Many people who have lost a hand below the elbow cannot pay for a powered prosthesis or keep one charged. An aid organisation wants a right forearm and hand that the wearer works by bending their own elbow. The hand opens when the arm is extended and closes as it bends. It should close into a fist, hold a cup, and pinch between thumb and index finger. It should look like an arm, not a tool.

Each arm is fitted to one adult. Volunteers assemble and repair it with hand tools, often far from a workshop. It is worn all day, indoors and out, in rain and sweat.

The first wearer's measurements are fixed. The residual limb is 118 mm long from the elbow axis and tapers from 70 to 45 mm in diameter. The elbow is 76 mm wide and the upper arm 265 mm round.

| Target | Limit |
|---|---|
| Volume | 350 arms a year, each to measure |
| Materials, bought parts and machine time | at most €120 an arm |
| Mass, complete | at most 600 g |
| Elbow axis to fingertip | at most 440 mm |
| Elbow travel | straight to at least 110° |
| Hand stays open | up to 30° of elbow bend |
| Payload in the hand | 1 kg |
| Pull on the hand along the forearm | 110 N |
| Push on a fingertip, backward or sideways | 25 N |
| Elbow effort for the grip on a cup, without lifting | at most 7 N m |
| Pressure on the upper arm when gripping a cup | at most 25 kPa |
| One full effort against the end of travel | 40 N m |
| Surroundings | 0 to 40 °C, rain, sweat, no electricity |

**Design reasoning**

**What the elbow has to supply**

The wearer's biceps is the only motor. Extended, the arm must leave the hand open. As it bends, the hand must close, and the elbow must still bend on after the fingers have met an object. The closing mechanism therefore needs some give.

Three loads size the structure: the pull of a firm grip, 25 N on a fingertip, and 40 N m when the wearer bends hard against the end of travel.

**Dividing 440 mm**

The limb and a 10 mm end pad take the first 128 mm from the elbow axis. I put the wrist bolts at 212 mm, the knuckles 99 mm further on, the middle joints 29.5 mm beyond them, and the fingertip another 52 mm out. The total is about 392 mm.

**Choices that set the layout**

| Question | Chosen | Alternative, and why it loses |
|---|---|---|
| Sharing the pull | One 0.8 mm nylon cord per digit; its stretch gives the give | A balance bar evens out the pull, but gives no further once every digit has met the object, so the cords would have to stretch anyway |
| Winding the cords | Two lobed cams on the elbow axis | A round drum that winds 31 mm in 90° has a radius of 31/1.57 = 20 mm. Gripping then takes a third more effort than on a 15 mm lever |
| End of travel | A dog on each side of the hinge, 25.5 mm from the axis | One lug of 6.2 × 3.6 mm at 16 mm would see 40 N m / 16 mm / 22.3 mm² = 112 MPa |
| Making the shells | Filament printing | A €20,000 mould for one shell size adds €57 to each of 350 arms, nearly half the cost aim |

**Winding fast, then holding**

The cords come taut at 33° of bend and are wound over the next 90°.

A finger with both joints at 90° takes up about 15 mm at the knuckle and 13 mm at the middle joint. The rounded cord mouths bring that to about 31 mm. The finger cam winds 32 mm. Its nose starts with a 29 mm lever, which falls to 14.9 mm for the grip.

The thumb and index meet sooner, so they have a cam of their own that winds 28 mm. The index needs 18 mm. The thumb needs 11 mm and is tied with 7 mm of slack.

A cord pulls about 4.5 N per millimetre of stretch. Round a cup, the fingers stop after about 13 mm:

- Middle, ring and little finger: (32 − 12.7) × 4.5 = 87 N each.
- Index about 69 N, thumb about 45 N.
- Elbow effort: 375 N × 14.9 mm = 5.6 N m before friction.

A strap over the biceps, 90 mm from the axis, carries that effort as 62 N. At 38 mm wide on an 84 mm arm it presses with about 20 kPa. A 20 mm strap would press with 37 kPa, so the wide one stays.

**Finger joints and their levers**

Each digit has two printed hinges on 5.5 mm pins in 5.8 mm holes. The knuckle's cord guides stand further from the pin than the middle joint's, so the knuckle has the longer lever when bent.

| Joint | Cord lever, without the guides' rounding | Torque before friction |
|---|---|---|
| Knuckle, 0 to 90° | 5.8 to 12.6 mm | 0.5 to 1.1 N m at 87 N |
| Middle joint, 0 to 90° | 5.8 to 9.4 mm | 0.5 to 0.8 N m at 87 N |
| Thumb base, pinching at 60° | 9.9 mm | 0.44 N m at 45 N |
| Thumb tip, pinching at 18° | 7 mm | 0.31 N m at 45 N |

Rubber bands open the joints. A heavy band at a straight middle joint pulls 2.5 N at 5.9 mm, or 15 N mm, which costs the cord under 3 N. The knuckles get lighter bands, so that they close before the tips curl.

**A hinge that takes cords and biceps**

The forearm has two ears outside the cuff's two arms. In each ear an M5 screw draws up a 16 mm bush, and the cuff turns on that bush. Tightening the screw therefore does not clamp the hinge.

All the cords pull on the outer side and try to twist the open cuff. The outer bush's nut sits 2 mm behind its flange, so the screw holds the neck and flange in compression across their printed layers.

At 123° both dogs meet shoulders on the ears. With half of 40 N m on each side, the force is 20 N m / 25.5 mm = 784 N. That is 12 MPa on the outer face (13 × 5 mm) and about 18 MPa on the inner one. The inner side's small lug only keeps the unworn cuff from folding back past straight.

**Holding the limb and the hand**

The socket is a tapered cup lined with 5 mm of foam. The foam begins 41 mm from the elbow axis, and its front brim drops a further 39 mm to clear the upper arm at full bend.

At the wrist, two M5 bolts hold the hand. A key of 30 × 10 mm on each side stops it rocking on them.

**Pieces and processes**

| Pieces | Material | Process and what it asks of the shape |
|---|---|---|
| Forearm, palm | PLA | Printed leaning 45°, so that a pull along the arm does not run straight across the layers |
| Cuff, 2 cams, 2 elbow bushes | PLA | Printed solid; the layers run along the cuff's arms |
| 5 first segments, 5 tips | PLA | Printed lying, layers along the digit |
| 9 finger pins | PLA | Printed solid on a flat, so that the snap legs bend along the layers |
| Socket, panel, palm cover, 2 wrist caps, tensioner parts | PLA | Printed; the small parts with a flat face down |
| 5 fingertip sleeves | Silicone | Cast in three-piece moulds |
| 6 pads | Foam | Cut from sheet |
| Screws, lock nuts, cords, bands, straps, buckle | Steel, nylon, rubber, fabric, acetal | Bought |

**The cords' route**

Each cord is tied round a bar in its tip. It runs under both joints, through the hollow palm and through one row of rounded guide holes in the forearm. From there it runs free to its cam and ends on a tensioner pin on the outer rear of the upper arm. A screw moves each pin by up to 12 mm to set that digit's slack.

**Assembly and repair**

1. Line the socket and glue it into the forearm.
2. Pin the digits together and into the palm: ring, little, middle and index, then thumb. Hook on the bands.
3. Bolt the hand to the forearm and snap in the wrist caps.
4. Glue the tensioner to the cuff and put on both cams. Slide the cuff between the ears at the resting bend, fit bushes, nuts and screws, then stick on the elbow pads.
5. Thread and tie the cords through the open palm and panel. Set the screws until thumb and index meet.
6. Pull on the sleeves, close both covers and sew on the harness.

The palm cover and panel come off again for a new cord. Keyholes behind the finger knuckles let a hook reach the bands.

**Check against the brief**

| Target | Verdict |
|---|---|
| 350 a year, to measure | To be tested: no piece but the sleeves needs a mould, but the printer hours per arm are not yet counted |
| €120 | Not costed; printing, standard screws and orthodontic rubber bands serve it |
| 600 g | About 480 to 520 g by estimate; to be weighed |
| 440 mm | Met: about 392 mm |
| Travel to 110° | Met: straight to 123° |
| Open up to 30° | Met: cords taut at 33° |
| 1 kg payload | To be tested, grip included |
| 110 N pull | To be tested; the palm's bolt holes see 55 N / (5 × 3.8 mm) = 3 MPa |
| 25 N on a fingertip | To be tested; about 34 MPa estimated in the knuckle pin |
| 7 N m | Not shown: 5.6 N m before friction; the bush adds about 375 N × 0.25 × 8 mm = 0.75 N m, and the cords' friction is still to be worked out; lifting the arm and the cup comes on top |
| 25 kPa | Not shown: about 20 kPa on average, 22 with the bush's friction; the strap's own tightness and local peaks to be tested |
| 40 N m once | Not met by estimate: plain bending puts 19 MPa on the outer dog's root, but single points at its corner reach about 45 × 40/24 = 75 MPa, above PLA's 45; to be tested once the root is stronger |
| 0 to 40 °C, rain, sweat, no electricity | No power needed. The M5 screws are stainless; the nuts and small screws must become so too. Sweat in the glued foam, and creep of loaded PLA at 40 °C, are to be tested |
| Fist, cup, pinch | Cup and pinch met by calculation: 32 mm wound for 13, and 28 for 18. Fist not shown: 32 − 30.6 = 1.4 mm leaves 6 N, to be worked out against bands and friction |
| Looks like an arm | Skin-toned and shaped like one; wearers to be asked |

These weak spots stay open:

- The 40 N m effort is a single event, not a load to repeat. By estimate, single points at the corner of the outer dog's root reach PLA's strength from about 24 N m. Before any arm goes to a wearer, that root must be made stronger than in the model that follows, clear of the cords behind it, and have held 40 N m. At 40 N m the strap would press with about 140 kPa; the aid organisation must say whether a wearer can bear that.
- A finger held open at full bend loads its cord to 32 × 4.5 = 144 N. With all five digits held open, the cords pull on the hinge with 3 × 144 + 126 + 95 = about 650 N, for which the outer bush and ear must be worked out.
- The palm's knuckle faces and the cuff's bores print on supports and may need sanding.
- PLA softens near 60 °C, so the arm must not be left in a hot car. If the buyer can't live with that, the printed pieces need another plastic.

design.py (build123d, millimetres) builds the pieces and their assembly, and ends with product, the parts list, where each made piece names the folder of its shop programs. Its other words: bodies: what moves as one, the first standing still; joins: how the copies of a body hold; joints: a tree, each at 0 in the pose drawn; holds_by: the pair that keeps a setting, or hand, or load; stops: copies that meet at the end of a range; couples: gears, screws, belts and cables; springs: their two ends; cables: drawn only; order: each copy with the way it comes from, and how far; show: about six seconds of the product at work; stands: false if it is held, hung or bolted down; mounted: what a wall, door or bench holds; in_place: wound, tied or threaded where it sits; carries: the load of its use; yearly: how many are made in a year; spec: the ratings, loads, sizes and flows of such a product; drives: what moves each axis; tools: tool points with their payload. Part 1 of 3:

FILE: design.py
"""Elbow-driven printed right arm: bending the elbow winds five cords onto two cams and closes the hand; rubber bands open it."""
import math
from functools import cache
from itertools import accumulate

from build123d import *


# ---- How the arm lies. In each limb's frame x runs toward the fingertips, y toward the thumb, z out of the back of the hand.
TABLE_Z = 115
HAND = Pos(0, -170, TABLE_Z + 39) * Rot(0, 0, -90) * Rot(0, 5, 0) * Rot(17, 0, 0)  # origin on the knuckle axis of index and middle finger
WRIST = Pos(-99, -2, 3) * Rot(0, 0, 3.5)  # on the wrist bolts, in the hand's frame
ELBOW_TO_WRIST, ELBOW_Z = 212, -15
REST_FLEXION, ELBOW_RANGE = 33, 90  # the cords are set to come taut at the resting bend
PIVOT = Pos(-ELBOW_TO_WRIST, 0, ELBOW_Z)  # z is the elbow axis and points away from the wearer's body, in the forearm's frame
FOREARM = HAND * WRIST
CUFF = FOREARM * PIVOT * Rot(0, 0, -REST_FLEXION)
TABLE_EDGE = Pos(-69, -140, TABLE_Z) * Rot(0, 0, -36)

# ---- Fits of printed pieces
PLAY, SLIP = 0.4, 0.15

# ---- Digits
FIRST_LENGTH, FINGER_PITCH, FINGER_W = 29.5, 20.6, 16
FINGER_RANGE, THUMB_RANGE = (90, 90), (60, 70)  # knuckle, middle joint
# knuckle x and y; bend of knuckle and middle joint as the cords are set; size of tip
FINGERS = {"little": (-13, -1.5 * FINGER_PITCH, 0, 0, "long"), "ring": (-5.5, -0.5 * FINGER_PITCH, 4, 3, "long"),
           "middle": (0, 0.5 * FINGER_PITCH, 0, 2, "long"), "index": (0, 1.5 * FINGER_PITCH, 2, 11, "short")}
THUMB_SEAT = Pos(-53, 53, -5.5) * Rot(0, 0, 143) * Rot(0, 60, 0)  # it closes across the palm, onto the tip of the index
THUMB_BEND = (0, 0)
PINCH = {"thumb": (60, 18), "index": (90, 13)}  # bend of both joints where the two sleeves meet
TIPS = {"long": (26, 19.5), "short": (23, 17), "thumb": (18, 9)}  # straight run, and run beyond the bend
TIP_CURL, TIP_BEND_R, TIP_R, TIP_Z, TIP_TAPER = 26, 18, 7.9, -0.3, 0.025
SLEEVE_X, SLEEVE_WALL, SLEEVE_GRIP = 10, 1.3, 0.7  # the bore is 4.4% under the tip
SLEEVE_BARB = (0.3, 1.2)  # height and length of the ring that keeps a sleeve on
NOSE_R, BELLY, FORK_TOP, FORK_CORNER_R = 7, 8, 7.3, 5.5
KNUCKLE_SHOULDER, MIDDLE_SHOULDER = 4, -6.3
TONGUE_W, TONGUE_R, SLOT_W = 6.8, 5.3, 7.3  # pushed sideways, a tongue meets its cheeks at 3 degrees, before it binds on its pin at 5
CORD_D, CORD_HOLE, CORD_Z, CORD_RELIEF_Z = 0.8, 2, -5.8, -3.5
CORD_AHEAD, CORD_BEHIND = NOSE_R + PLAY, BELLY + PLAY  # the cord's guides, from a middle joint's pin
KNUCKLE_AHEAD, KNUCKLE_BEHIND = 13, 11.5  # and from a knuckle's, which needs the longer lever
MOUTH_R, MOUTH_ANGLE = 4, 52  # the bell mouths in palm and tip
SADDLE_R, CORD_GROOVE = 6, 2.9  # the round back over which the cord crosses a first segment
KNOT_X, KNOT_Z, KNOT_POCKET, KNOT_BAR_D = 17.5, -5, (9, 4.6, 8), 3.6
POST_SPAN, POST_W, POST_HOOK, POST_FLARE, POST_TOP, TRENCH, BAND_T = 14, 4.4, 0.6, 1.5, 1.6, 1.9, 1
KNUCKLE_BAND, MIDDLE_BAND, MIDDLE_SEAM = Pos(0.6, 0, 7.1) * Rot(0, 6, 0), Pos(2.6, 0, 5.9), 5.4
KEYHOLE_X, KEYHOLE_D, KEYHOLE_NECK = -11, 3.6, 2.2
KEYHOLE_PIT, KEYHOLE_PIT_Z = (1.8, 1.4), 8.8  # diameter and depth of the small hole in its rear wall
PIN_HOLE, PIN_D, PIN_FLATS, PIN_HEAD, PIN_END = 5.8, 5.5, 5, 5.8, 2
KNUCKLE_HEAD_Y = 6.5  # the underside of a knuckle pin's head, from the middle of its tongue
TAIL_T, TAIL_END, TAIL_R, TAIL_BLEND_R = 4, 6.6, 1.3, 4  # its far journal is flattened in front, which leaves the eye more wall
PRONG_L, PRONG_T, PRONG_H, PRONG_GAP, PRONG_BARB = 6.8, 1, 2.4, 1, 0.5  # its two prongs begin beyond that journal
LATCH_PIN_REACH, LATCH_PIN_HEAD, LEG_T, LEG_H, LEG_BARB = 13.2, 2, 1.7, 2.2, 0.7  # where no prongs fit behind a pin, a leg beside it latches
JOINT_PIN, LONG_PIN = (5.5, -6.8, -5, 1), (7.5, -29, -6, -1)  # y of head, end and catch; the way along x to the leg
BARB_L = 1.5
# Skins are rows of: x, y from, y to, z from, z to, fullness above, fullness below, z of the widest line
FIRST_ROWS = [(3, -8.4, 8.4, -BELLY, 8.2, 3.4, 3.4, 0), (11, -8.5, 8.5, -BELLY, 8.6, 3.1, 3.4, 0), (25, -8, 8, -BELLY, 7.2, 3.2, 3.4, 0)]

# ---- Palm
PALM_ROWS = [(-114, -36.6, 30.8, -13.8, 29.4, 2.15, 3, 3), (-106, -37.3, 32.5, -14.8, 29.4, 2.15, 3, 3), (-92, -36.5, 33.3, -14.8, 29.4, 2.15, 3, 3), (-80, -35.8, 33.9, -14.8, 29.2, 2.15, 3, 3),
             (-60, -39.5, 38, -11, 27, 2.3, 4, 1), (-40, -41.6, 40, -9, 22, 2.8, 6, -1), (-20, -43.6, 41.6, -9, 16, 3.8, 7, -1), (9, -45, 42.5, -8.5, 4, 5.5, 7, -1)]
BACK_LINE = [(-114, 29.4), (-92, 29.4), (-80, 29.2), (-60, 27), (-40, 22.5), (-20, 16.2), (-10, 12.2), (0, 7), (9, 4.2), (30, 3)]  # x and z of the back
KNUCKLE_LAG = [(-46, 7), (-31, 15), (-10, 8), (10, 0.5), (31, -2), (46, -2.5)]  # y, and how much sooner the back falls there
TENDON_FROM, TENDON_HIGH, TENDON_HALF_W = -78, 1.3, 5.5
THUMB_RIDGE = (-64, 31, 11, 9, 3.2)  # x, y, half length, half width, height
ROOM_ROWS = [(-117, -34, 27.8, -11, 26.6, 2.15, 3, 3), (-80, -32.6, 30.8, -11.8, 26.4, 2.15, 3, 3), (-64, -35.6, 34, -4.6, 24.6, 2.25, 4, 2),
             (-44, -39, 37, -4.4, 20, 2.5, 6, 0), (-28, -39.6, 38, -4.4, 15.6, 3, 6, 0)]
PALM_WALL = 3.3
ROOT_NOTCH_AT, ROOT_NOTCH_R = (-122, 2, 14), 23
PALM_TILT = Rot(0, 0, -45)  # printed leaning, so that no knuckle is pulled straight across its layers
EYE_R = 6.4
PALM_SIDES, FACET_BLEND_R = (-42.6, 41.2), 2  # facets round the pin holes
OVAL_AT, OVAL_SIZE, OVAL_SLANT = (-42, -1.2), (8, 2.5), 22
DIMPLE = Pos(-70.5, -36.8, 3) * Rot(0, 0, -11) * Rot(0, 50, 0) * Rot(90, 0, 0)  # a shallow second oval, near the wrist
THENAR = Pos(-56, 51.5, -3.5) * Rot(0, 0, 68) * Rot(0, 14, 0)  # the thumb's mount, x outward
THENAR_ROWS = [(-34, -19, 8, -3, 13, 2.2, 2.2, 4), (-22, -19, 11, -9, 13.5, 2.3, 2.1, 3), (-11, -17.5, 13, -13.5, 13.5, 2.4, 2.2, 1.5), (0, -15, 12, -11.5, 12.5, 2.6, 2.6, 0),
               (7, -12.5, 11, -9.5, 9.8, 2.3, 2.6, 0), (11, -9, 8.5, -8, 7, 2.3, 2.5, 0), (13, -7, 6, -6.5, 5, 2.2, 2.3, 0)]
THENAR_BLEND_R = 5
THUMB_CREASE_AT, THUMB_CREASE_W, THUMB_CREASE_DEPTH = (6, -4, 2), 1, 0.7  # across the mount, on the index finger's side
COVER_X, COVER_SIZE, COVER_SEAT_Z, WINDOW_SIZE = -46, (38, 63), -6.5, (31, 42)
COVER_SCREW_Y, COVER_SCREW_Z, COVER_BOSS_D, COVER_WEB_Z = 26, -8.9, 7.4, 8
PALM_CORD_X, PALM_CORD_Z = -31, -2.2  # where the cords come out
PALM_CORD_SHARE, PALM_CORD_RISE = 0.69, 2  # share of a knuckle's y, and z, at which they pass between the cover's bosses
THREADING_HOLE_AT, THREADING_HOLE_D = 0.3, 2.4  # share of the way along the thumb's cord passage
THUMB_CORD_EXIT = (-55, 32, 10)

# ---- Forearm
FOREARM_ROWS = [(-240, -47, 47, -68, 65, 2.3, 1.85, 0), (-190, -48, 48, -62, 64.5, 2.3, 1.85, 0), (-140, -45.5, 45.5, -50, 58.5, 2.3, 2.05, 0),
                (-90, -43.5, 43.5, -37.5, 51, 2.3, 2.5, 0), (-40, -40, 40, -27.5, 40, 2.3, 3.2, 0), (-10, -38.5, 38.5, -22.5, 34, 2.25, 4.2, 0),
                (17.5, -38, 38, -21, 29.6, 2.15, 5, 0)]
KEEL_ROWS = [(-210, -38, 43, -66.4, 30, 2, 2, 0), (-185, -38, 43, -66, 30, 2, 2, 0), (-155, -37, 41, -58, 30, 2, 2, 0), (-115, -36, 38, -42, 30, 2, 2, 0)]
LIP_X, LIP_R, WALL = FOREARM_ROWS[-1][0], 0.6, 2.6
# The rear rim with its two ears: angle from the thumb's side over the back, and x
RIM = [(0, -108), (20, -111), (38, -125), (51, -148), (57, -172), (60, -200), (64, -222), (70, -230), (78, -230), (90, -231), (101, -234), (109, -227), (122, -210),
       (133, -199), (143, -188), (154, -175), (165, -162), (177, -154), (186, -159), (196, -168), (215, -188), (235, -198), (255, -197), (270, -200),
       (280, -195), (287, -169), (298, -142), (313, -121), (338, -109)]  # lower ear and thumb side
STRAP_W, STRAP_T, STRAP_SLOT = 20, 1.3, (22, 3)
SHELL_SLOTS = [(Pos(-180, -25.5, 56.5) * Rot(26, 0, 0), 37), (Pos(-111, -44, 3.4) * Rot(90, 0, 0), 76)]  # middle and length
PANEL_PLANE, PANEL_FAN_R = Pos(-52.5, 0, 36.5) * Rot(0, 10, 0), 54  # through its two long edges
PANEL_CORNERS = [(0, -24.8), (0, 28), (-154, 28), (-91, -24.8)]
PANEL_R, PANEL_TIP_R, PANEL_T, PANEL_GROOVE, PANEL_LEDGE, LEDGE_SWELL = 16, 6, 1.8, 1, 4.5, 1.3
LATCH_XS, LATCH_YS, LATCH_W, LATCH_T, LATCH_DROP, LATCH_BARB = (-72, -128), (-18.2, 20.2), 8, 1.4, 13, 0.7
WRIST_FLAT, WRIST_SEAT, WRIST_NUT_Y, NUT_BOSS = 34.2, 37.3, 27.7, (16, 22)  # y of faces; the boss's diameter and inner end
KEY_X, KEY_W, KEY_Y, KEY_FIT, KEY_WALL = (-15, 15), 10, 31.5, 0.1, 3  # the key on each side that keeps the hand from rocking on its bolts
BOSS_AT, BOSS_FOOT, BOSS_Y, BOSS_DRAFT, BOSS_EDGE_R, BOSS_BLEND_R = (1.5, 1.5), (27, 39, 10), (26, 43), 9, 2.4, 2
CAP_SIZE, CAP_T, CAP_DISH = (15.5, 27, 4.5), 5.4, (2.5, 0.8)  # width, length, corner; the dish's rim and depth
CAP_NOTCH, CAP_ROOM = (4, 1.6), 3
CAP_ARM, CAP_ARM_END, CAP_BARB, CAP_CATCH_Z = (1.1, 11, 3.4), 8, 0.65, 2.2  # thickness, length and height of its two spring arms
WRIST_AXIS = Rot(-3.5, 0, 0)
BOLT_SIDES = [WRIST_AXIS * Rot(side, 0, 0) for side in (90, -90)]  # z outward
CAP_SEATS = [WRIST_AXIS * Pos(BOSS_AT[0], 0, BOSS_AT[1]) * Rot(side, 0, 0) * Pos(0, 0, WRIST_SEAT) for side in (90, -90)]
GUIDE_AT = Pos(-50, -2, 30)  # the one row of cord holes, at the front edge of the panel's window
GUIDE_PITCH, GUIDE_L, GUIDE_FLOOR, GUIDE_R = 4.6, 8, 3.5, 10  # each hole is waisted with that radius
PRINT_TILT = Rot(0, 45, 0) * Rot(-90, 0, 0)  # the shell leans on its thumb side to fit under the printer's gantry

# ---- Socket, made to the wearer's measure; lengths are from the elbow axis
CARRYING_ANGLE = 8  # the residual limb stands away from the body
SOCKET_AT = PIVOT * Rot(0, -CARRYING_ANGLE, 0)
SOCKET_FROM, STUMP_L, SOCKET_R, SOCKET_TAPER, SOCKET_WALL = 41, 118, 39.8, 9, 1.7  # the radius is outside the liner at its mouth
PAD_T, END_PAD_T, LINER_ANGLE = 5, 10, 356
SOCKET_FLOOR, LINER_L = STUMP_L + END_PAD_T, STUMP_L - SOCKET_FROM
SOCKET_SIDE = Pos(SOCKET_FROM, SOCKET_R) * Rot(0, 0, -SOCKET_TAPER)  # x runs down the inside of the wall
END_PAD_R = SOCKET_R - (SOCKET_FLOOR - SOCKET_FROM) * math.tan(math.radians(SOCKET_TAPER))
SCOOP_DEPTH, SCOOP_ANGLE, LINER_PROUD = 39, 110, 3  # in front the brim falls away from the upper arm at full bend; the foam stands beyond it all round
STUMP_STRAP_AT, SOCKET_WINDOW = 54, (33, 5)  # down the wall; width and corner of the window in which the strap lies on the liner
LOOP_ANGLES, LOOP_GAP, LOOP_T, LOOP_FOOT = (44, 54), 1.8, 2.4, 8  # the strap's two loops stand outside the wall
SOCKET_RIBS, RIB_W = {15: 109, 160: 50, 215: 50, 285: 66, 335: 109}, 4  # angle and start of each

# ---- Elbow and cuff, along the elbow axis
BUSH_D, BUSH_HOLE, BUSH_L, BUSH_FLANGE, BUSH_SPIGOT = 16, 16.3, 4.8, (20, 1.8), (13.4, 2.4)  # the spigot across flats, and its length
BUSH_BACK = (18.6, 8.4)  # end diameter and length of the cone that backs the outer bush's flange
ARM_BORE, CUFF_PAD_T, CUFF_WALL, CUFF_L, CUFF_EDGE_Y = 84, 4, 3.8, 118, 11  # for an upper arm of 265 mm round
CUFF_R = ARM_BORE / 2 + CUFF_PAD_T + CUFF_WALL
ARM_L, ARM_RAMPS = 34, (50, 14)  # each arm's flat length, and its blends into the shell, inside and outside
# The cuff's lower rim, given as the forearm's is: it clears the point of the elbow and comes forward under the tensioner
CUFF_RIM = [(0, 20), (70, 20), (99, 4), (110, -18), (122, -33), (140, -46), (156, -59), (175, -67), (203, -67), (226, -58), (243, -38), (250, -14), (259, 4), (290, 20)]
HUB_R, HUB_INSIDES, HUB_T, ELBOW_PAD = 22, (43.5, -39), (6.5, 7), (22, 3)  # outer and inner hub; the pads' radius and thickness
HUB_NECK = (17, 16, 21, 197)  # radii, reach and angle with which the outer hub runs on into its arm, under the dog
EAR_BOSS_R, EAR_GRIPS, SCREW_WELL_D, END_PLAY = 17, (20, 5.5), 11, 0.25
EAR_RIB_Y, EAR_RIB_W, EAR_RIB_XS, EAR_RIB_Z = 22, 6, (-165, -120, -62), 36  # where its underside starts to fall, levels out and ends
EAR_WEB_XS, THROUGH_WEB = (-150, -100), 17  # where the underside of the outer ear's web starts to rise and runs out; depth of window and slots
INNER_EAR = (14, 18.5, 22, 6)  # radius at the bush and at the root, the length between them, and slant
# The stop at full bend: a dog on the outside of each of the cuff's arms, away from the skin, meets a shoulder on each ear
DOG_FROM, DOG_SIZE, DOG_OVERLAPS = 19, (13, 11), (5, 3.5)  # from the axis; along and across the arm; depth on the outer and the inner shoulder
DOG_ROOT_R, DOG_PLAY = 3, 0.3  # the play is an angle
WING_AT, WING_SIZE, WING_EDGE_R = (-18.5, 5), (46, 30), 1.2  # the inner ear's wing carries its shoulder and covers it toward the ribs
# A lug on the inner ear, in a blind groove behind the hub, keeps the cuff from folding back past straight; at full bend it stands clear
STOP_RADII, STOP_DEPTH, STOP_HALF, STOP_PAST, STOP_CLEAR = (12.5, 19.5), 4, 20, 10, 3  # the last three are angles
THUMB_CAM, FINGER_CAM = (17, 4.6), (22, 4.4)  # the nose's distance from the axis, and height
CAM_BASE_R, CAM_NOSE_R, CAM_ANGLE = 14.5, 8, -67  # the nose winds quickly to close the hand; the small base circle then holds the grip
CAM_POST_R, CAM_KEY = 12.5, (19, 8)  # the key's reach and width
CAM_RIM, CAM_FLANGE_T, CAM_GUARD = 2.8, 1.4, (1.4, -12, 24)  # the guard's thickness, and its angles on the nose
CAM_Z = HUB_INSIDES[0] + HUB_T[0]
HUB_TOP, HUB_BOTTOM = CAM_Z + FINGER_CAM[1] + THUMB_CAM[1], HUB_INSIDES[1] - HUB_T[1]
NUT_FLOORS, SKIN_EDGE = (8.6, 0.2), 1.5  # each nut's seat in its bush, from the outer and the inner ear
CUFF_STRAP_X, CUFF_STRAP_W, CUFF_SLOT_W, CUFF_CORNER_R = -90, 38, 4, 8
CUFF_PAD_X, CUFF_PAD_ANGLE, CUFF_PAD_NOTCH = -68, 172, (14, 44)  # length and angle of the notch that leaves each harness eye open
STRAP_PAD_T, STRAP_PAD_ANGLE = 3, 140
BLOCK_AT = Pos(-84, 0, 0) * Rot(29, 0, 0)  # its back face, on the outer rear of the upper arm
BLOCK_L, BLOCK_FLOOR, BLOCK_WALL, BLOCK_BACK, BLOCK_KEY = 38, 1, 1.4, 3.4, 22
TENSION_PIN, TENSION_PITCH, TENSION_GAP, TENSION_PILOT, TENSION_EYE = (6, 30), 8.5, 12, (2.3, 22.2), 3.2  # side and length; the pitch is an angle
TENSION_LUG = (6.6, 3.6)  # length and thickness
TENSION_SLOT = TENSION_PIN[0] + PLAY
TENSION_R = CUFF_R + BLOCK_FLOOR + TENSION_SLOT / 2
TENSION_LANES = [Rot((2 - k) * TENSION_PITCH, 0, 0) * Pos(0, 0, TENSION_R) for k in range(5)]
KEEPER_T, KEEPER_GAP, KEEPER_HOOK, DRIVER_HOLE = 1.6, 2.6, 0.8, 4.9  # the 4.5 mm blade of a PH1 driver passes, the screw's head doesn't
HARNESS_SLOT_X, HARNESS_ANGLES, HARNESS_T = 7.5 - CUFF_L, (242, 118), 1  # one eye on each side of the arm
BUCKLE_AT, BUCKLE_SIZE, BUCKLE_BAR, HARNESS_TAIL = TABLE_EDGE * Pos(-22, 264, 3.05) * Rot(0, 0, -58), (50, 27, 6), 4, 70
HARNESS_LANDS = [TABLE_EDGE * Pos(x, y) * Rot(0, 0, -55) for x, y in ((-137, 380), (-104, 392))]
HARNESS_LIES = [[(-83, 299), (-50, 247), (-10, 183), (28, 122), (68, 58), (88, 16)], [(22, 194), (58, 134), (95, 68), (114, 20)]]
HARNESS_HANGS = [[(92, -17, 5), (86.5, -70, -52), (89, -100, -80)], [(118, -15, 0), (121.5, -70, 30), (119, -100, 80)]]
HARNESS_BIGHT = (104, 0.7 - TABLE_Z, -90)

# ---- Standard parts
M5, M5_CLEAR, M5_FLATS, M5_NUT_H, M5_LOCKNUT_H = 5, 5.5, 8, 4.7, 6.2
WRIST_BOLT_L, ELBOW_BOLT_L, INNER_BOLT_L, TENSION_SCREW, COVER_SCREW = 16, 35, 12, (2.9, 25), (3, 12)

LOW, HIGH = (Align.CENTER, Align.CENTER, Align.MIN), (Align.CENTER, Align.CENTER, Align.MAX)
SEATS = {**{name: Pos(x, y, 0) for name, (x, y, *_) in FINGERS.items()}, "thumb": THUMB_SEAT}


# ---- Sculpted skins
def row_at(rows, x):
    """The row at x, on curves that pass through the given rows and never overshoot them."""
    k = max(i for i in range(len(rows) - 1) if i == 0 or rows[i][0] <= x)
    step = rows[k + 1][0] - rows[k][0]
    t = (x - rows[k][0]) / step

    def slope(i, c):
        p, q = [(rows[j + 1][c] - rows[j][c]) / (rows[j + 1][0] - rows[j][0]) for j in (max(i - 1, 0), min(i, len(rows) - 2))]
        return 2 * p * q / (p + q) if p * q > 0 else 0

    return [(1 + 2 * t) * (1 - t) ** 2 * a + t * t * (3 - 2 * t) * b + step * t * (1 - t) * ((1 - t) * slope(k, c) - t * slope(k + 1, c))
            for c, (a, b) in enumerate(zip(rows[k], rows[k + 1]))]


def section(row, wall, points, crown):
    """One outline across x, wall inside the skin; crown(x, y) gives the height of a sculpted top."""
    x, y0, y1, z0, z1, above, below, mid = row
    spots = []
    for k in range(points):
        across, up = math.sin(2 * math.pi * (k + 0.5) / points), -math.cos(2 * math.pi * (k + 0.5) / points)
        power = above if up > 0 else below
        reach = (abs(across) ** power + abs(up) ** power) ** (-1 / power)
        y = (y0 + y1) / 2 + ((y1 - y0) / 2 - wall) * reach * across
        high = (crown(x, y) if crown else z1) - mid if up > 0 else mid - z0
        spots.append(Vector(x, y, mid + (high - wall) * reach * up))
    return Wire([Edge.make_spline(spots, periodic=True, parameters=list(range(points + 1)))])


def skin(rows, steps, points=32, wall=0.0, crown=None):
    """A smooth solid through the rows; with wall, the room inside it, which runs past both ends."""
    first, last = rows[0][0] - wall, rows[-1][0] + wall
    return Solid.make_loft([section(row_at(rows, first + (last - first) * k / steps), wall, points, crown) for k in range(steps + 1)])


def ease(x, start, end):
    t = min(max((x - start) / (end - start), 0), 1)
    return t * t * (3 - 2 * t)


def back_line(x, y):
    """The back of the hand falls toward the staggered knuckles."""
    return row_at(BACK_LINE, x + row_at(KNUCKLE_LAG, y)[1] * ease(x, TENDON_FROM, -25))[1]


def back_of_hand(x, y):
    """Four tendons fan out over it from the wrist, and a ridge runs to the thumb."""
    z = back_line(x, y)
    for knuckle_x, knuckle_y, *_ in FINGERS.values():
        line = knuckle_y * min(0.4 + 0.6 * (x - TENDON_FROM) / (knuckle_x + KEYHOLE_X - TENDON_FROM), 1)
        z += TENDON_HIGH * ease(x, TENDON_FROM, -50) * (math.exp(-((y - line) / TENDON_HALF_W) ** 2) - 0.3)
    x0, y0, half_length, half_width, high = THUMB_RIDGE
    return z + high * ease(x, TENDON_FROM - 2, x0 - 4) * math.exp(-((x - x0) / half_length) ** 2 - ((y - y0) / half_width) ** 2)


@cache
def palm_skin():
    return skin(PALM_ROWS, 18, 64, crown=back_of_hand)


@cache
def forearm_skin(wall=0.0):
    return skin(FOREARM_ROWS, 10, wall=wall)


@cache
def forearm_room():
    """The top of the shell thickens under the panel, to leave a ledge."""
    return skin(FOREARM_ROWS, 10, wall=WALL, crown=lambda x, y: row_at(FOREARM_ROWS, x)[4] - LEDGE_SWELL * ease(-x, 5, 55))


def forearm_top(x, y):
    _, _, half, _, top, power, *_ = row_at(FOREARM_ROWS, x)
    return top * (1 - abs(y / half) ** power) ** (1 / power)


def polar(radius, angle):
    return radius * math.cos(math.radians(angle)), radius * math.sin(math.radians(angle))


def sector(inner, outer, start, end):
    """A piece of a ring, between two angles."""
    with BuildSketch() as sketch:
        with BuildLine():
            for radius in (inner, outer):
                CenterArc((0, 0), radius, start, end - start)
            for angle in (start, end):
                Line(polar(inner, angle), polar(outer, angle))
        make_face()
    return sketch.sketch


def lobe(base, nose, reach, angle=CAM_ANGLE):
    """A circle round the origin, another at that reach and angle, and the tangents between them."""
    flank = math.degrees(math.acos((base - nose) / reach))
    with BuildSketch() as sketch:
        with BuildLine():
            heel = CenterArc((0, 0), base, angle + flank, 360 - 2 * flank)
            toe = CenterArc(polar(reach, angle), nose, angle - flank, 2 * flank)
            Line(heel @ 1, toe @ 0)
            Line(toe @ 1, heel @ 0)
        make_face()
    return sketch.sketch


def passage(path):
    """A cord's way along a curve."""
    with BuildPart() as way:
        with BuildSketch(Plane(path @ 0, z_dir=path % 0)):
            Circle(CORD_HOLE / 2)
        sweep(path=path)
    return way.part


# ---- Features that all ten digit joints share
def cord_mouth(x, inward):
    """The bell mouth off which a bent digit's cord runs at a tangent; inward is the way along x into the hole."""
    throat = CORD_HOLE / 2 - 0.1
    rise, length = polar(MOUTH_R, MOUTH_ANGLE)
    with BuildPart() as mouth:
        with BuildSketch(Plane((x, 0, CORD_Z))):
            with BuildLine():
                bell = TangentArc((inward * length, throat), (0, throat + MOUTH_R - rise), tangent=(-inward, 0))
                Polyline(bell @ 1, (0, 0), (inward * length, 0), bell @ 0)
            make_face()
        revolve(axis=Axis((0, 0, CORD_Z), (1, 0, 0)))
    return mouth.part


def tail_section(grown=0):
    """Across a knuckle pin's far journal; y runs from its rear flat toward the fingertip."""
    with BuildSketch() as sketch:
        Circle(PIN_D / 2 + grown)
        with Locations((0, (TAIL_T - PIN_FLATS) / 2)):
            Rectangle(2 * PIN_D, TAIL_T + 2 * grown, mode=Mode.INTERSECT)
        fillet(sketch.vertices().group_by(Axis.Y)[-1], TAIL_R + grown)
    return sketch.sketch


def latch_head(side, grown=0):
    """The head of a latch pin, seen along the pin: it keys the pin and carries the leg."""
    top = PIN_FLATS / 2 + grown
    with BuildSketch() as sketch:
        corners = [(0, top), (0, -top), (PIN_D / 2 + 1, -top), (LATCH_PIN_REACH + grown, top - LEG_H - 2 * grown), (LATCH_PIN_REACH + grown, top)]
        Polygon(*[(side * x, z) for x, z in corners[::side]], align=None)
    return sketch.sketch


def latch_bore(head, end, catch, side, through):
    """A latch pin's hole along y, open at y = through: the seat for its head, and a channel in which the leg gives, as far as the catch."""
    with BuildPart() as bore:
        with BuildSketch(Plane.XZ.offset(-through)):
            Circle(PIN_HOLE / 2)
        extrude(amount=through - head - 5)
        extrude(Plane.XZ.offset(-head) * latch_head(side, SLIP), 5, dir=(0, 1, 0))
        with BuildSketch(Plane.YZ):  # the seat's roof slopes, so that it prints without support
            with Locations((head + 2 * SLIP, PIN_FLATS / 2 + SLIP)):
                Polygon((0, 0), (0, -1), (4, -1), (4, 4), align=None)
        extrude(amount=side * (LATCH_PIN_REACH + LEG_BARB + SLIP))
        with Locations((side * (LATCH_PIN_REACH + (LEG_BARB - LEG_T) / 2), head + 5, (PIN_FLATS - LEG_H) / 2)):
            Box(LEG_T + LEG_BARB + 2 * SLIP, head + 5 - catch, LEG_H + 2 * SLIP, align=(Align.CENTER, Align.MAX, Align.CENTER))
    return bore.part


def barb_room(pin, length, depth):
    """Beyond a latch pin's catch, where a blade reaches its barb."""
    *_, catch, side = pin
    with BuildPart() as room:
        with Locations((side * (LATCH_PIN_REACH - LEG_T / 2 - SLIP), catch, PIN_FLATS / 2 + SLIP)):
            Box(LEG_T + 2 * LEG_BARB + 4 * SLIP, length, depth, align=(Align.CENTER, Align.MAX, Align.MAX))
    return room.part


@cache
def band_posts(flare=0):
    """Both posts of a joint as one island, hooked at each end; the joint's seam parts it."""
    with BuildPart() as posts:
        for z, hook in ((-4, 0), (BAND_T / 2, 0), (BAND_T / 2 + POST_HOOK, POST_HOOK), (POST_TOP, POST_HOOK)):
            with BuildSketch(Plane.XY.offset(z)):
                SlotOverall(POST_SPAN + 2 * hook, POST_W + flare * hook)
        loft(ruled=True)
    return posts.part


@cache
def band_trench():
    with BuildPart() as trench:
        with BuildSketch(Plane.XY.offset(-BAND_T / 2)) as plan:
            Rectangle(POST_SPAN + 2 * TRENCH, SLOT_W)
            fillet(plan.vertices().group_by(Axis.X)[-1], SLOT_W / 2 - 0.4)
        extrude(amount=12)
    return trench.part


def knuckle_clearance(swing, y0, y1):
    """What a first segment sweeps in front of and under the palm's round nose."""
    def swung(x, z):
        return tuple(Vector(x, z).rotate(Axis.Z, -swing))[:2]

    brow = (KNUCKLE_SHOULDER, math.sqrt(NOSE_R ** 2 - KNUCKLE_SHOULDER ** 2))
    with BuildPart() as room:
        with BuildSketch(Plane.XZ.offset(-y1)):
            with BuildLine():
                ThreePointArc(brow, (NOSE_R, 0), swung(NOSE_R, 0))
                Polyline(swung(NOSE_R, 0), swung(NOSE_R, -CORD_BEHIND), swung(25, -CORD_BEHIND), (30, -25), (30, 20), (KNUCKLE_SHOULDER, 20), brow)
            make_face()
        extrude(amount=y1 - y0, dir=(0, -1, 0))
    return room.part


@cache
def knuckle_slot(behind, keyhole):
    """The slot for a tongue, with room for the cord under it, and the keyhole through which a hook reaches the band."""
    with BuildPart() as slot:
        with BuildSketch(Plane.XZ):
            Circle(TONGUE_R + PLAY)
            Polygon((0, 0), (-TONGUE_R - PLAY, 0), (-behind, CORD_RELIEF_Z), (-behind, PLAY - behind), (-2, -16), (12, -16), (12, 16), (0, 16), align=None)
        extrude(amount=SLOT_W / 2, both=True)
        add(cord_mouth(-behind, -1))
        if keyhole:
            with BuildSketch(Plane((KEYHOLE_X, 0, TONGUE_R))):
                Circle(KEYHOLE_D / 2)
                Rectangle(KEYHOLE_D, KEYHOLE_NECK, align=(Align.MIN, Align.CENTER))
            extrude(amount=12)
            with Locations((KEYHOLE_X, 0, KEYHOLE_PIT_Z)):
                Cylinder(KEYHOLE_PIT[0] / 2, KEYHOLE_D / 2 + KEYHOLE_PIT[1], rotation=(0, -90, 0), align=LOW)
    return slot.part


def knuckle_bore(lead):
    """A knuckle pin's hole along y: the keyed way for its head on the -y side, both journals, a channel for the prongs and a window under their barbs."""
    with BuildPart() as bore:
        with BuildSketch(Plane.XZ.offset(KNUCKLE_HEAD_Y)):
            Circle(PIN_HOLE / 2)
        extrude(amount=-KNUCKLE_HEAD_Y)
        with BuildSketch(Plane.XZ.offset(KNUCKLE_HEAD_Y)):
            Rectangle(PIN_FLATS + 2 * SLIP, PIN_HEAD + 2 * SLIP)
        extrude(amount=lead)
        extrude(Rot(0, 90, 0) * (Plane.XZ * tail_section(SLIP)), TAIL_END + SLIP, dir=(0, 1, 0))
        width, catch = PRONG_GAP + 2 * (PRONG_T + SLIP), TAIL_END + PRONG_L - SLIP
        with Locations(((PRONG_H - PIN_FLATS) / 2, catch, 0)):
            Box(PRONG_H + 2 * SLIP, PRONG_L - 2 * SLIP, width, align=(Align.CENTER, Align.MAX, Align.CENTER))
            with Locations((0, 0, width / 2 + PRONG_BARB + SLIP)):
                Box(PRONG_H + 2 * SLIP, BARB_L + SLIP + PLAY, 20, align=(Align.CENTER, Align.MIN, Align.MAX))
    return bore.part


KNUCKLE_LEADS = {"little": 8, "ring": 12, "thumb": 12}  # the length of each short pin's way in


# ---- Digits
def make_first_segment():
    with BuildPart() as part:
        add(skin(FIRST_ROWS, 4, 24))
        with BuildSketch(Plane.XZ):  # hollows for the palm's nose and the fork's
            Circle(CORD_AHEAD)
            Polygon((0, -12), (CORD_AHEAD, -12), (CORD_AHEAD, 0), (KNUCKLE_SHOULDER + PLAY, 0), (KNUCKLE_SHOULDER + PLAY, 12), (0, 12), align=None)
            with Locations((FIRST_LENGTH, 0)):
                Circle(BELLY)
                Polygon((0, -12), (0, 12), (MIDDLE_SHOULDER, 12), (MIDDLE_SHOULDER, 0), (-BELLY, 0), (-CORD_BEHIND, CORD_RELIEF_Z), (-CORD_BEHIND, -12), align=None)
        extrude(amount=FINGER_W, both=True, mode=Mode.SUBTRACT)
        with BuildSketch(Plane.XZ):  # both tongues
            SlotCenterPoint((FIRST_LENGTH / 2, 0), (0, 0), 2 * TONGUE_R)
        extrude(amount=TONGUE_W / 2, both=True)
        chamfer(part.edges().filter_by(GeomType.CIRCLE).filter_by(lambda e: abs(e.radius - TONGUE_R) < 0.01), 0.3)
        for place, flare, seam, keep in ((KNUCKLE_BAND, 0, 0, Keep.TOP), (Pos(FIRST_LENGTH, 0, 0) * MIDDLE_BAND, POST_FLARE, FIRST_LENGTH + MIDDLE_SEAM, Keep.BOTTOM)):
            add(place * band_trench(), mode=Mode.SUBTRACT)
            add((place * band_posts(flare)).split(Plane.YZ.offset(seam), keep))
        with BuildSketch(Plane.XZ):
            with Locations((0, 0), (FIRST_LENGTH, 0)):
                Circle(PIN_HOLE / 2)
        extrude(amount=FINGER_W, both=True, mode=Mode.SUBTRACT)
        chamfer(part.edges().filter_by(GeomType.CIRCLE).filter_by(lambda e: abs(e.radius - PIN_HOLE / 2) < 0.01), 0.3)
        for x, reach in ((0, KNUCKLE_AHEAD), (FIRST_LENGTH, CORD_BEHIND)):  # the cord's track under each tongue
            with Locations((x, 0, CORD_Z)):
                Cylinder(CORD_HOLE / 2 - 0.05, 2 * reach, rotation=(0, 90, 0), mode=Mode.SUBTRACT)
        with Locations((KNUCKLE_AHEAD, 0, CORD_Z)):  # the cord lifts out of this groove as the knuckle bends
            Box(KNUCKLE_AHEAD, CORD_GROOVE, BELLY, align=(Align.MAX, Align.CENTER, Align.MAX), mode=Mode.SUBTRACT)
        crest = (KNUCKLE_AHEAD + FIRST_LENGTH - CORD_BEHIND) / 2
        with BuildSketch(Plane.XZ):  # the saddle, under a roof that leads the cord's end over it
            with Locations((crest, CORD_Z)):
                Polygon((-7, -BELLY), (7, -BELLY), (7, 0), (4, 2), (-4, 2), (-7, 0), align=None)
                Circle(SADDLE_R, align=(Align.CENTER, Align.MAX), mode=Mode.SUBTRACT)
        extrude(amount=CORD_HOLE / 2, both=True, mode=Mode.SUBTRACT)
    return part.part


def tip_body(size, radius):
    """The curled, round-ended part of a digit beyond the fork."""
    straight, beyond = TIPS[size]
    lead = TIP_BEND_R * math.tan(math.radians(TIP_CURL / 2))
    end_radius = radius - TIP_TAPER * (beyond - lead)
    with BuildPart() as body:
        with BuildSketch(Plane((SLEEVE_X, 0, TIP_Z), x_dir=(0, 0, -1), z_dir=(1, 0, 0))):
            Circle(radius)
        extrude(amount=straight - lead - SLEEVE_X)
        revolve(body.faces().sort_by(Axis.X)[-1], Axis((straight - lead, 0, TIP_Z - TIP_BEND_R), (0, 1, 0)), TIP_CURL)
        with Locations(Pos(straight, 0, TIP_Z) * Rot(0, 90 + TIP_CURL, 0) * Pos(0, 0, beyond)):
            Cone(radius, end_radius, beyond - lead, align=HIGH)
            Sphere(end_radius, 0, 90, align=LOW)
    return body.part


def tip_segment(size):
    with BuildPart() as part:
        with BuildSketch(Plane.YZ.offset(-NOSE_R - 1)):  # the fork
            with Locations((0, (FORK_TOP - BELLY) / 2)):
                RectangleRounded(FINGER_W + 0.2, FORK_TOP + BELLY, FORK_CORNER_R)
        extrude(amount=SLEEVE_X + NOSE_R + 1)
        heel = (MIDDLE_SHOULDER, math.sqrt(NOSE_R ** 2 - MIDDLE_SHOULDER ** 2))
        with BuildSketch(Plane.XZ):  # its round nose, and the shoulder that stops it at straight
            with BuildLine():
                ThreePointArc(heel, (-NOSE_R, 0), (0, -NOSE_R))
                Polyline((0, -NOSE_R), (15, -10), (15, 12), (MIDDLE_SHOULDER, 12), heel)
            make_face()
        extrude(amount=FINGER_W, both=True, mode=Mode.INTERSECT)
        add(tip_body(size, TIP_R))
        with Locations((SLEEVE_X + 0.6, 0, TIP_Z)):
            Cone(TIP_R + SLEEVE_BARB[0], TIP_R - 0.05, SLEEVE_BARB[1], rotation=(0, 90, 0), align=LOW)
        add(MIDDLE_BAND * band_trench(), mode=Mode.SUBTRACT)
        with BuildSketch(Plane.XZ):
            Polygon((-12, -12), (CORD_AHEAD, -12), (CORD_AHEAD, CORD_RELIEF_Z), (TONGUE_R + PLAY, -1), (TONGUE_R + PLAY, 12), (-12, 12), align=None)
        extrude(amount=SLOT_W / 2, both=True, mode=Mode.SUBTRACT)
        add((MIDDLE_BAND * band_posts(POST_FLARE)).split(Plane.YZ.offset(MIDDLE_SEAM), Keep.TOP))
        Cylinder(TONGUE_R + PLAY - 0.05, SLOT_W, rotation=(90, 0, 0), mode=Mode.SUBTRACT)
        add(latch_bore(*JOINT_PIN, -FINGER_W), mode=Mode.SUBTRACT)
        add(barb_room(JOINT_PIN, 5, LEG_H + 2 * SLIP), mode=Mode.SUBTRACT)  # under the sleeve
        with Locations((KNOT_X, 0, CORD_Z)):  # the cord is tied round a bar under the sleeve
            Cylinder(CORD_HOLE / 2, KNOT_X - TONGUE_R, rotation=(0, -90, 0), align=LOW, mode=Mode.SUBTRACT)
        add(cord_mouth(CORD_AHEAD, 1), mode=Mode.SUBTRACT)
        with Locations((KNOT_X, 0, KNOT_Z)):
            with Locations((0, 0, KNOT_POCKET[2] / 2)):
                Box(*KNOT_POCKET[:2], 2 * KNOT_POCKET[2], align=HIGH, mode=Mode.SUBTRACT)
            Cylinder(KNOT_BAR_D / 2, KNOT_POCKET[1], rotation=(90, 0, 0))
    return part.part


def sleeve_outside(size):
    with BuildPart() as body:
        add(tip_body(size, TIP_R + SLEEVE_WALL))
        fillet(body.faces().sort_by(Axis.X)[0].edges(), 0.6)
    return body.part


def sleeve_inside(size):
    return tip_body(size, TIP_R - SLEEVE_GRIP / 2)


def sleeve(size):
    with BuildPart() as part:
        add(sleeve_outside(size))
        add(sleeve_inside(size), mode=Mode.SUBTRACT)
    return part.part


def make_long_tip():
    return tip_segment("long")


def make_short_tip():
    return tip_segment("short")


def make_thumb_tip():
    return tip_segment("thumb")


def make_long_sleeve():
    return sleeve("long")


def make_short_sleeve():
    return sleeve("short")


def make_thumb_sleeve():
    return sleeve("thumb")


def latch_pin(head, end, catch, side):
    """Along y, solid through both cheeks and flat on two sides so that it prints lying. The leg bears none of the joint's load; its barb faces the pin, so that a pull sets it deeper."""
    with BuildPart() as part:
        with BuildSketch(Plane.XZ.offset(-end)):
            Circle(PIN_D / 2)
        extrude(amount=end - head - LATCH_PIN_HEAD)
        chamfer(part.faces().sort_by(Axis.Y)[0].edges(), 0.5)
        Box(2 * PIN_D, 4 * (head - end), PIN_FLATS, mode=Mode.INTERSECT)
        extrude(Plane.XZ.offset(-head) * latch_head(side), LATCH_PIN_HEAD, dir=(0, 1, 0))
        with BuildSketch(Plane((side * LATCH_PIN_REACH, catch - SLIP, PIN_FLATS / 2))):
            root = head - catch + SLIP
            corners = [(0, root), (-LEG_T, root), (-LEG_T, 0), (-LEG_T - LEG_BARB, 0), (-LEG_T - LEG_BARB, -0.3), (0.1 - LEG_T, -BARB_L), (0, -BARB_L)]
            Polygon(*[(side * x, y) for x, y in corners[::side]], align=None)
        extrude(amount=-LEG_H)
    return part.part


def make_joint_pin():
    return latch_pin(*JOINT_PIN)


def make_long_knuckle_pin():
    return latch_pin(*LONG_PIN)


def make_knuckle_pin():
    """Along y, lying on its rear flat: a keyed head at -y, solid through both cheeks, then two barbed prongs that give 0.35 each."""
    with BuildPart() as part:
        with Locations((0, -KNUCKLE_HEAD_Y, 0)):
            Box(PIN_HEAD, KNUCKLE_HEAD_Y + TONGUE_W / 2, PIN_FLATS, align=(Align.CENTER, Align.MIN, Align.CENTER))
        with BuildSketch(Plane.YZ):  # blend down to the far journal
            with Locations((TONGUE_W / 2, TAIL_T - PIN_FLATS / 2)):
                Circle(TAIL_BLEND_R, align=(Align.CENTER, Align.MIN))
        extrude(amount=PIN_D, both=True, mode=Mode.SUBTRACT)
        with BuildSketch(Plane((0, TAIL_END + PRONG_L, -PIN_FLATS / 2))):
            outer = PRONG_GAP / 2 + PRONG_T
            Polygon((0, -PRONG_L - TAIL_END), (outer, -PRONG_L - TAIL_END), (outer, 0), (outer + PRONG_BARB, 0), (outer + PRONG_BARB, 0.3), (outer - 0.1, BARB_L), (0, BARB_L), align=None)
            mirror(about=Plane.YZ)
            SlotOverall(2 * PRONG_L, PRONG_GAP, rotation=90, mode=Mode.SUBTRACT)
        extrude(amount=PRONG_H)
        Cylinder(PIN_D / 2, 8 * TAIL_END, rotation=(90, 0, 90), mode=Mode.INTERSECT)
        extrude(Plane.XZ * tail_section(), TAIL_END, dir=(0, 1, 0))
        with Locations((0, -KNUCKLE_HEAD_Y - PIN_END / 2, 0)):
            Box(PIN_HEAD, PIN_END, PIN_FLATS)
    return part.part


def make_return_band():
    """15 mm round when free and 33 on its posts, where it pulls 2.5 N; it rides over the tongue as the joint bends."""
    with BuildPart() as part:
        with BuildSketch():
            SlotOverall(POST_SPAN + 2 * BAND_T, POST_W + 2 * BAND_T)
            SlotOverall(POST_SPAN, POST_W, mode=Mode.SUBTRACT)
        extrude(amount=BAND_T / 2, both=True)
    return part.part


def make_light_return_band():
    """A knuckle's band is the lighter one, so that the knuckle closes before the tip curls."""
    return make_return_band()


# ---- Palm
def spot(place, x=0, y=0, z=0):
    return (place * Pos(x, y, z)).position


def way(place, x=0, y=0, z=0):
    return (spot(place, x, y, z) - place.position).normalized()


def palm_cord_path(name):
    """From a knuckle's slot into the hollow of the palm; a finger's is straight, so that a drill clears it."""
    seat = SEATS[name]
    if name == "thumb":
        return Edge.make_tangent_arc(spot(seat, -TONGUE_R, 0, CORD_Z), way(seat, -1), Vector(THUMB_CORD_EXIT))
    mouth = spot(seat, -KNUCKLE_BEHIND, 0, CORD_Z)
    end = Vector(PALM_CORD_X, mouth.Y * (1 + (PALM_CORD_SHARE - 1) * (PALM_CORD_X - mouth.X) / (COVER_X - mouth.X)), PALM_CORD_Z)
    return Edge.make_line(mouth - (end - mouth).normalized(), end)


def wrist_key(grown=0, run_out=0):
    """The outline of a wrist key about its bolt; a keyway runs out toward the elbow. 4.2 N m on the hand presses their flanks with 6 MPa."""
    with BuildSketch() as sketch:
        with Locations((KEY_X[1] + grown, 0)):
            RectangleRounded(KEY_X[1] - KEY_X[0] + grown + run_out, KEY_W + 2 * grown, 1.5 + grown, align=(Align.MAX, Align.CENTER))
    return sketch.sketch

def palm_body():
    with BuildPart() as room:  # the hollow, less the bosses that stand in it
        add(skin(ROOM_ROWS, 10, crown=lambda x, y: back_line(x, y) - PALM_WALL))
        for side in BOLT_SIDES:
            with Locations(WRIST * side * Pos(0, 0, NUT_BOSS[1])):
                Cone(NUT_BOSS[0] / 2, NUT_BOSS[0] / 2 + 6, 14, align=LOW, mode=Mode.SUBTRACT)
            with BuildSketch(WRIST * side * Pos(0, 0, KEY_Y - KEY_WALL)):
                add(wrist_key(KEY_WALL, KEY_WALL))
            extrude(amount=8, taper=-30, mode=Mode.SUBTRACT)
        with BuildSketch(Plane.XY.offset(COVER_SEAT_Z)):
            with Locations(*[(COVER_X, side * COVER_SCREW_Y) for side in (-1, 1)]):
                Circle(COVER_BOSS_D / 2)
        with BuildSketch(Plane((COVER_X, 0, COVER_WEB_Z))):  # a web ties each to the side wall
            with GridLocations(0, 2 * (COVER_SCREW_Y + COVER_BOSS_D), 1, 2):
                Rectangle(COVER_BOSS_D, 2 * COVER_BOSS_D)
        extrude(amount=30, mode=Mode.SUBTRACT)
    with BuildPart() as crease:
        with Locations(THUMB_CREASE_AT):
            Box(THUMB_CREASE_W, 15, 15, align=(Align.CENTER, Align.MAX, Align.MIN))
        add(skin(THENAR_ROWS, 18, 20, wall=THUMB_CREASE_DEPTH), mode=Mode.SUBTRACT)
    with BuildPart() as part:
        add(palm_skin())
        add(THENAR * skin(THENAR_ROWS, 18, 20))
        fillet(part.edges(Select.NEW), THENAR_BLEND_R)
        add(THENAR * crease.part, mode=Mode.SUBTRACT)
        with Locations(*[(-10, y + math.copysign(3, y), 0) for y in PALM_SIDES]):
            Box(44, 6, 40, mode=Mode.SUBTRACT)
        fillet(part.faces().filter_by(Axis.Y).edges().filter_by(GeomType.LINE, reverse=True), FACET_BLEND_R)
        for side in BOLT_SIDES:  # flats on the root, each with a keyway
            with Locations(WRIST * side * Pos(LIP_X + SLIP, 0, WRIST_FLAT)):
                Box(50, 60, 10, align=(Align.MAX, Align.CENTER, Align.MIN), mode=Mode.SUBTRACT)
            extrude(WRIST * side * Pos(0, 0, KEY_Y) * wrist_key(KEY_FIT, KEY_W), 10, mode=Mode.SUBTRACT)
        add(room.part, mode=Mode.SUBTRACT)
        with Locations(ROOT_NOTCH_AT):  # the cords rise through this notch to their guide
            Cylinder(ROOT_NOTCH_R, 20, align=LOW, mode=Mode.SUBTRACT)
        with Locations(SEATS["ring"], SEATS["middle"]):  # round eyes stand out where the knuckles step forward
            Cylinder(EYE_R, FINGER_PITCH / 2, rotation=(90, 0, 0), align=LOW)
        for name, seat in SEATS.items():
            y0, y1 = (-20, FINGER_W / 2 + 1) if name == "thumb" else (-FINGER_PITCH / 2 - 5 * (name == "little"), FINGER_PITCH / 2 + 5 * (name == "index"))
            add(seat * knuckle_clearance((THUMB_RANGE if name == "thumb" else FINGER_RANGE)[0], y0, y1), mode=Mode.SUBTRACT)
            add(seat * KNUCKLE_BAND * band_trench(), mode=Mode.SUBTRACT)
            add(seat * KNUCKLE_BAND * band_posts())
            add(seat * knuckle_slot(CORD_BEHIND if name == "thumb" else KNUCKLE_BEHIND, name in FINGERS), mode=Mode.SUBTRACT)
            add(passage(palm_cord_path(name)), mode=Mode.SUBTRACT)
        with Locations(palm_cord_path("thumb") @ THREADING_HOLE_AT):
            Cylinder(THREADING_HOLE_D / 2, 15, align=LOW, mode=Mode.SUBTRACT)
        for name, lead in KNUCKLE_LEADS.items():
            add(SEATS[name] * knuckle_bore(lead), mode=Mode.SUBTRACT)
        add(SEATS["index"] * latch_bore(*LONG_PIN, -1.5 * FINGER_PITCH - PLAY), mode=Mode.SUBTRACT)
        add(SEATS["index"] * barb_room(LONG_PIN, 2 * BARB_L, 15), mode=Mode.SUBTRACT)
        with Locations(SEATS["ring"] * Pos(0, -KNUCKLE_HEAD_Y - PIN_END, 0)):  # the ring finger's pin is laid in from the front, across the little finger's slot
            Box(2 * NOSE_R, SLOT_W, PIN_HEAD + 2 * SLIP, align=(Align.MIN, Align.MAX, Align.CENTER), mode=Mode.SUBTRACT)
        with Locations(SEATS["ring"] * Pos(0, -FINGER_PITCH / 2, 0)):
            Box(PIN_FLATS + 2 * SLIP, SLOT_W, NOSE_R, align=(Align.CENTER, Align.MAX, Align.MIN), mode=Mode.SUBTRACT)
        with BuildSketch(Plane.XZ.offset(36)):  # oval opening on the little finger's side
            with Locations(OVAL_AT):
                Ellipse(*OVAL_SIZE, rotation=-OVAL_SLANT)
        with BuildSketch(DIMPLE):
            Ellipse(*OVAL_SIZE)
        extrude(amount=10, mode=Mode.SUBTRACT)
        with BuildSketch(Plane((COVER_X, 0, COVER_SEAT_Z))):  # seat and window of the cover
            RectangleRounded(*COVER_SIZE, 9)
        extrude(amount=-10, mode=Mode.SUBTRACT)
        with BuildSketch(Plane((COVER_X, 0, COVER_SEAT_Z))):
            RectangleRounded(*WINDOW_SIZE, 6)
            with GridLocations(0, 2 * COVER_SCREW_Y, 1, 2):
                Circle(0.4 * COVER_SCREW[0])
        extrude(amount=COVER_SCREW[1] - 1, mode=Mode.SUBTRACT)
        for side in BOLT_SIDES:  # wrist bolts and their captive nuts
            with BuildSketch(WRIST * side * Pos(0, 0, WRIST_NUT_Y)):
                RegularPolygon(M5_FLATS / 2 + 0.1, 6, major_radius=False)
            extrude(amount=-M5_LOCKNUT_H, mode=Mode.SUBTRACT)
            with Locations(WRIST * side * Pos(0, 0, WRIST_NUT_Y)):
                Cylinder(M5_CLEAR / 2, 10, mode=Mode.SUBTRACT)
    return part.part


def make_palm():
    with BuildPart() as part:
        add(PALM_TILT * palm_body())
    return part.part


def make_palm_cover():
    with BuildPart() as part:
        with BuildSketch(Plane((COVER_X, 0, COVER_SEAT_Z))):
            RectangleRounded(COVER_SIZE[0] - 0.6, COVER_SIZE[1] - 0.6, 8.7)
        extrude(amount=-10)
        chamfer(part.faces().sort_by(Axis.Z)[-1].edges(), 0.4)
        add(palm_skin(), mode=Mode.INTERSECT)
        with Locations(*[(COVER_X, side * COVER_SCREW_Y, COVER_SCREW_Z) for side in (-1, 1)]):
            Cylinder(COVER_SCREW[0] / 2 + 0.2, 10, mode=Mode.SUBTRACT)
            with Locations((0, 0, -1.5)):
                Cone(COVER_SCREW[0] + 1.5, COVER_SCREW[0] / 2, 3, align=LOW, mode=Mode.SUBTRACT)
    return part.part


# ---- Forearm
def panel_prism(inset, depth=14):
    """The panel's outline, drawn in by inset; it fans out upward, so that it stands square to the curved shell."""
    with BuildPart() as prism:
        for rise in (-depth, 14):
            with BuildSketch(PANEL_PLANE * Pos(0, 0, rise)) as plan:
                Polygon(*[(x, y * (1 + rise / PANEL_FAN_R)) for x, y in PANEL_CORNERS], align=None)
                fillet(plan.vertices().sort_by(Axis.X)[1:], PANEL_R)
                fillet(plan.vertices().sort_by(Axis.X)[0], PANEL_TIP_R)
                if inset:
                    offset(amount=-inset)
        loft(ruled=True)
    return prism.part


def latch_places():
    """Where the panel's four barbs catch: under the window's edge, x along it, y outward."""
    return [Pos(x, y, round(forearm_top(x, y)) - LATCH_DROP) * Rot(0, 0, 180 * (y < 0)) for x in LATCH_XS for y in LATCH_YS]


def within_rings(rings):
    """The solid that ruled faces from each closed curve to the next enclose; the first and the last curve are flat."""
    return Solid(Shell([*map(Face.make_surface_from_curves, rings, rings[1:]), Face(Wire(rings[:1])), Face(Wire(rings[-1:]))])).fix()


def beyond_rim(rim=RIM, end=-250):
    """All that lies between a rim and the plane x = end; the rim is cut square to the wall."""
    steps = [math.hypot((b[0] - a[0]) % 360, b[1] - a[1]) for a, b in zip(rim, rim[1:] + rim[:1])]

    def ring(radius, flat=None):
        return Edge.make_spline([Vector(flat or x, *polar(radius, angle)) for angle, x in rim], periodic=True, parameters=[0, *accumulate(steps)])

    return within_rings([ring(25, end), ring(25), ring(85), ring(85, end + math.copysign(10, end))])


def wrist_boss():
    """One boss, about the seat of its cap."""
    with BuildPart() as boss:
        with BuildSketch(Plane.XY.offset(BOSS_Y[0] - WRIST_SEAT)):
            RectangleRounded(*BOSS_FOOT)
        extrude(amount=BOSS_Y[1] - BOSS_Y[0], taper=BOSS_DRAFT)
        fillet(boss.faces().sort_by(Axis.Z)[-1].edges(), BOSS_EDGE_R)
    return boss.part


def cord_guide():
    """Hangs from the roof, where a hand reaches it through the open panel; from here the cords run free to the cams."""
    with BuildPart() as hole:
        with BuildSketch():
            Rectangle(GUIDE_L + PLAY, GUIDE_PITCH / 2, align=(Align.CENTER, Align.MIN))
            with Locations((0, CORD_HOLE / 2 + GUIDE_R)):
                Circle(GUIDE_R, mode=Mode.SUBTRACT)
        revolve(axis=Axis.X)
    with BuildPart() as guide:
        with BuildSketch(Plane.YZ) as face:
            with Locations((0, -GUIDE_FLOOR)):
                Trapezoid(5 * GUIDE_PITCH + 2, 18, 110, align=(Align.CENTER, Align.MIN))
            fillet(face.vertices().group_by(Axis.Y)[0], 2)
        extrude(amount=GUIDE_L / 2, both=True)
        with GridLocations(0, GUIDE_PITCH, 1, 5):
            add(hole.part, mode=Mode.SUBTRACT)
    return guide.part


def inner_ear():
    """The plate that carries the inner bush, about the elbow's axis."""
    with BuildPart() as ear:
        with BuildSketch(Plane.XY.offset(HUB_BOTTOM + STOP_DEPTH)):
            add(lobe(*INNER_EAR))
        extrude(amount=-STOP_DEPTH - END_PLAY - EAR_GRIPS[1])
        fillet(ear.faces().sort_by(Axis.Z)[0].edges(), 4)
    return ear.part


FULL_BEND = PIVOT * Rot(0, 0, -REST_FLEXION - ELBOW_RANGE)
SHOULDERS = FULL_BEND * Rot(0, 0, -DOG_PLAY)  # both faces lie along -x
EAR_FACES = [PIVOT * Pos(0, 0, HUB_TOP + END_PLAY), PIVOT * Pos(0, 0, HUB_BOTTOM - END_PLAY) * Rot(180, 0, 0)]  # z outward
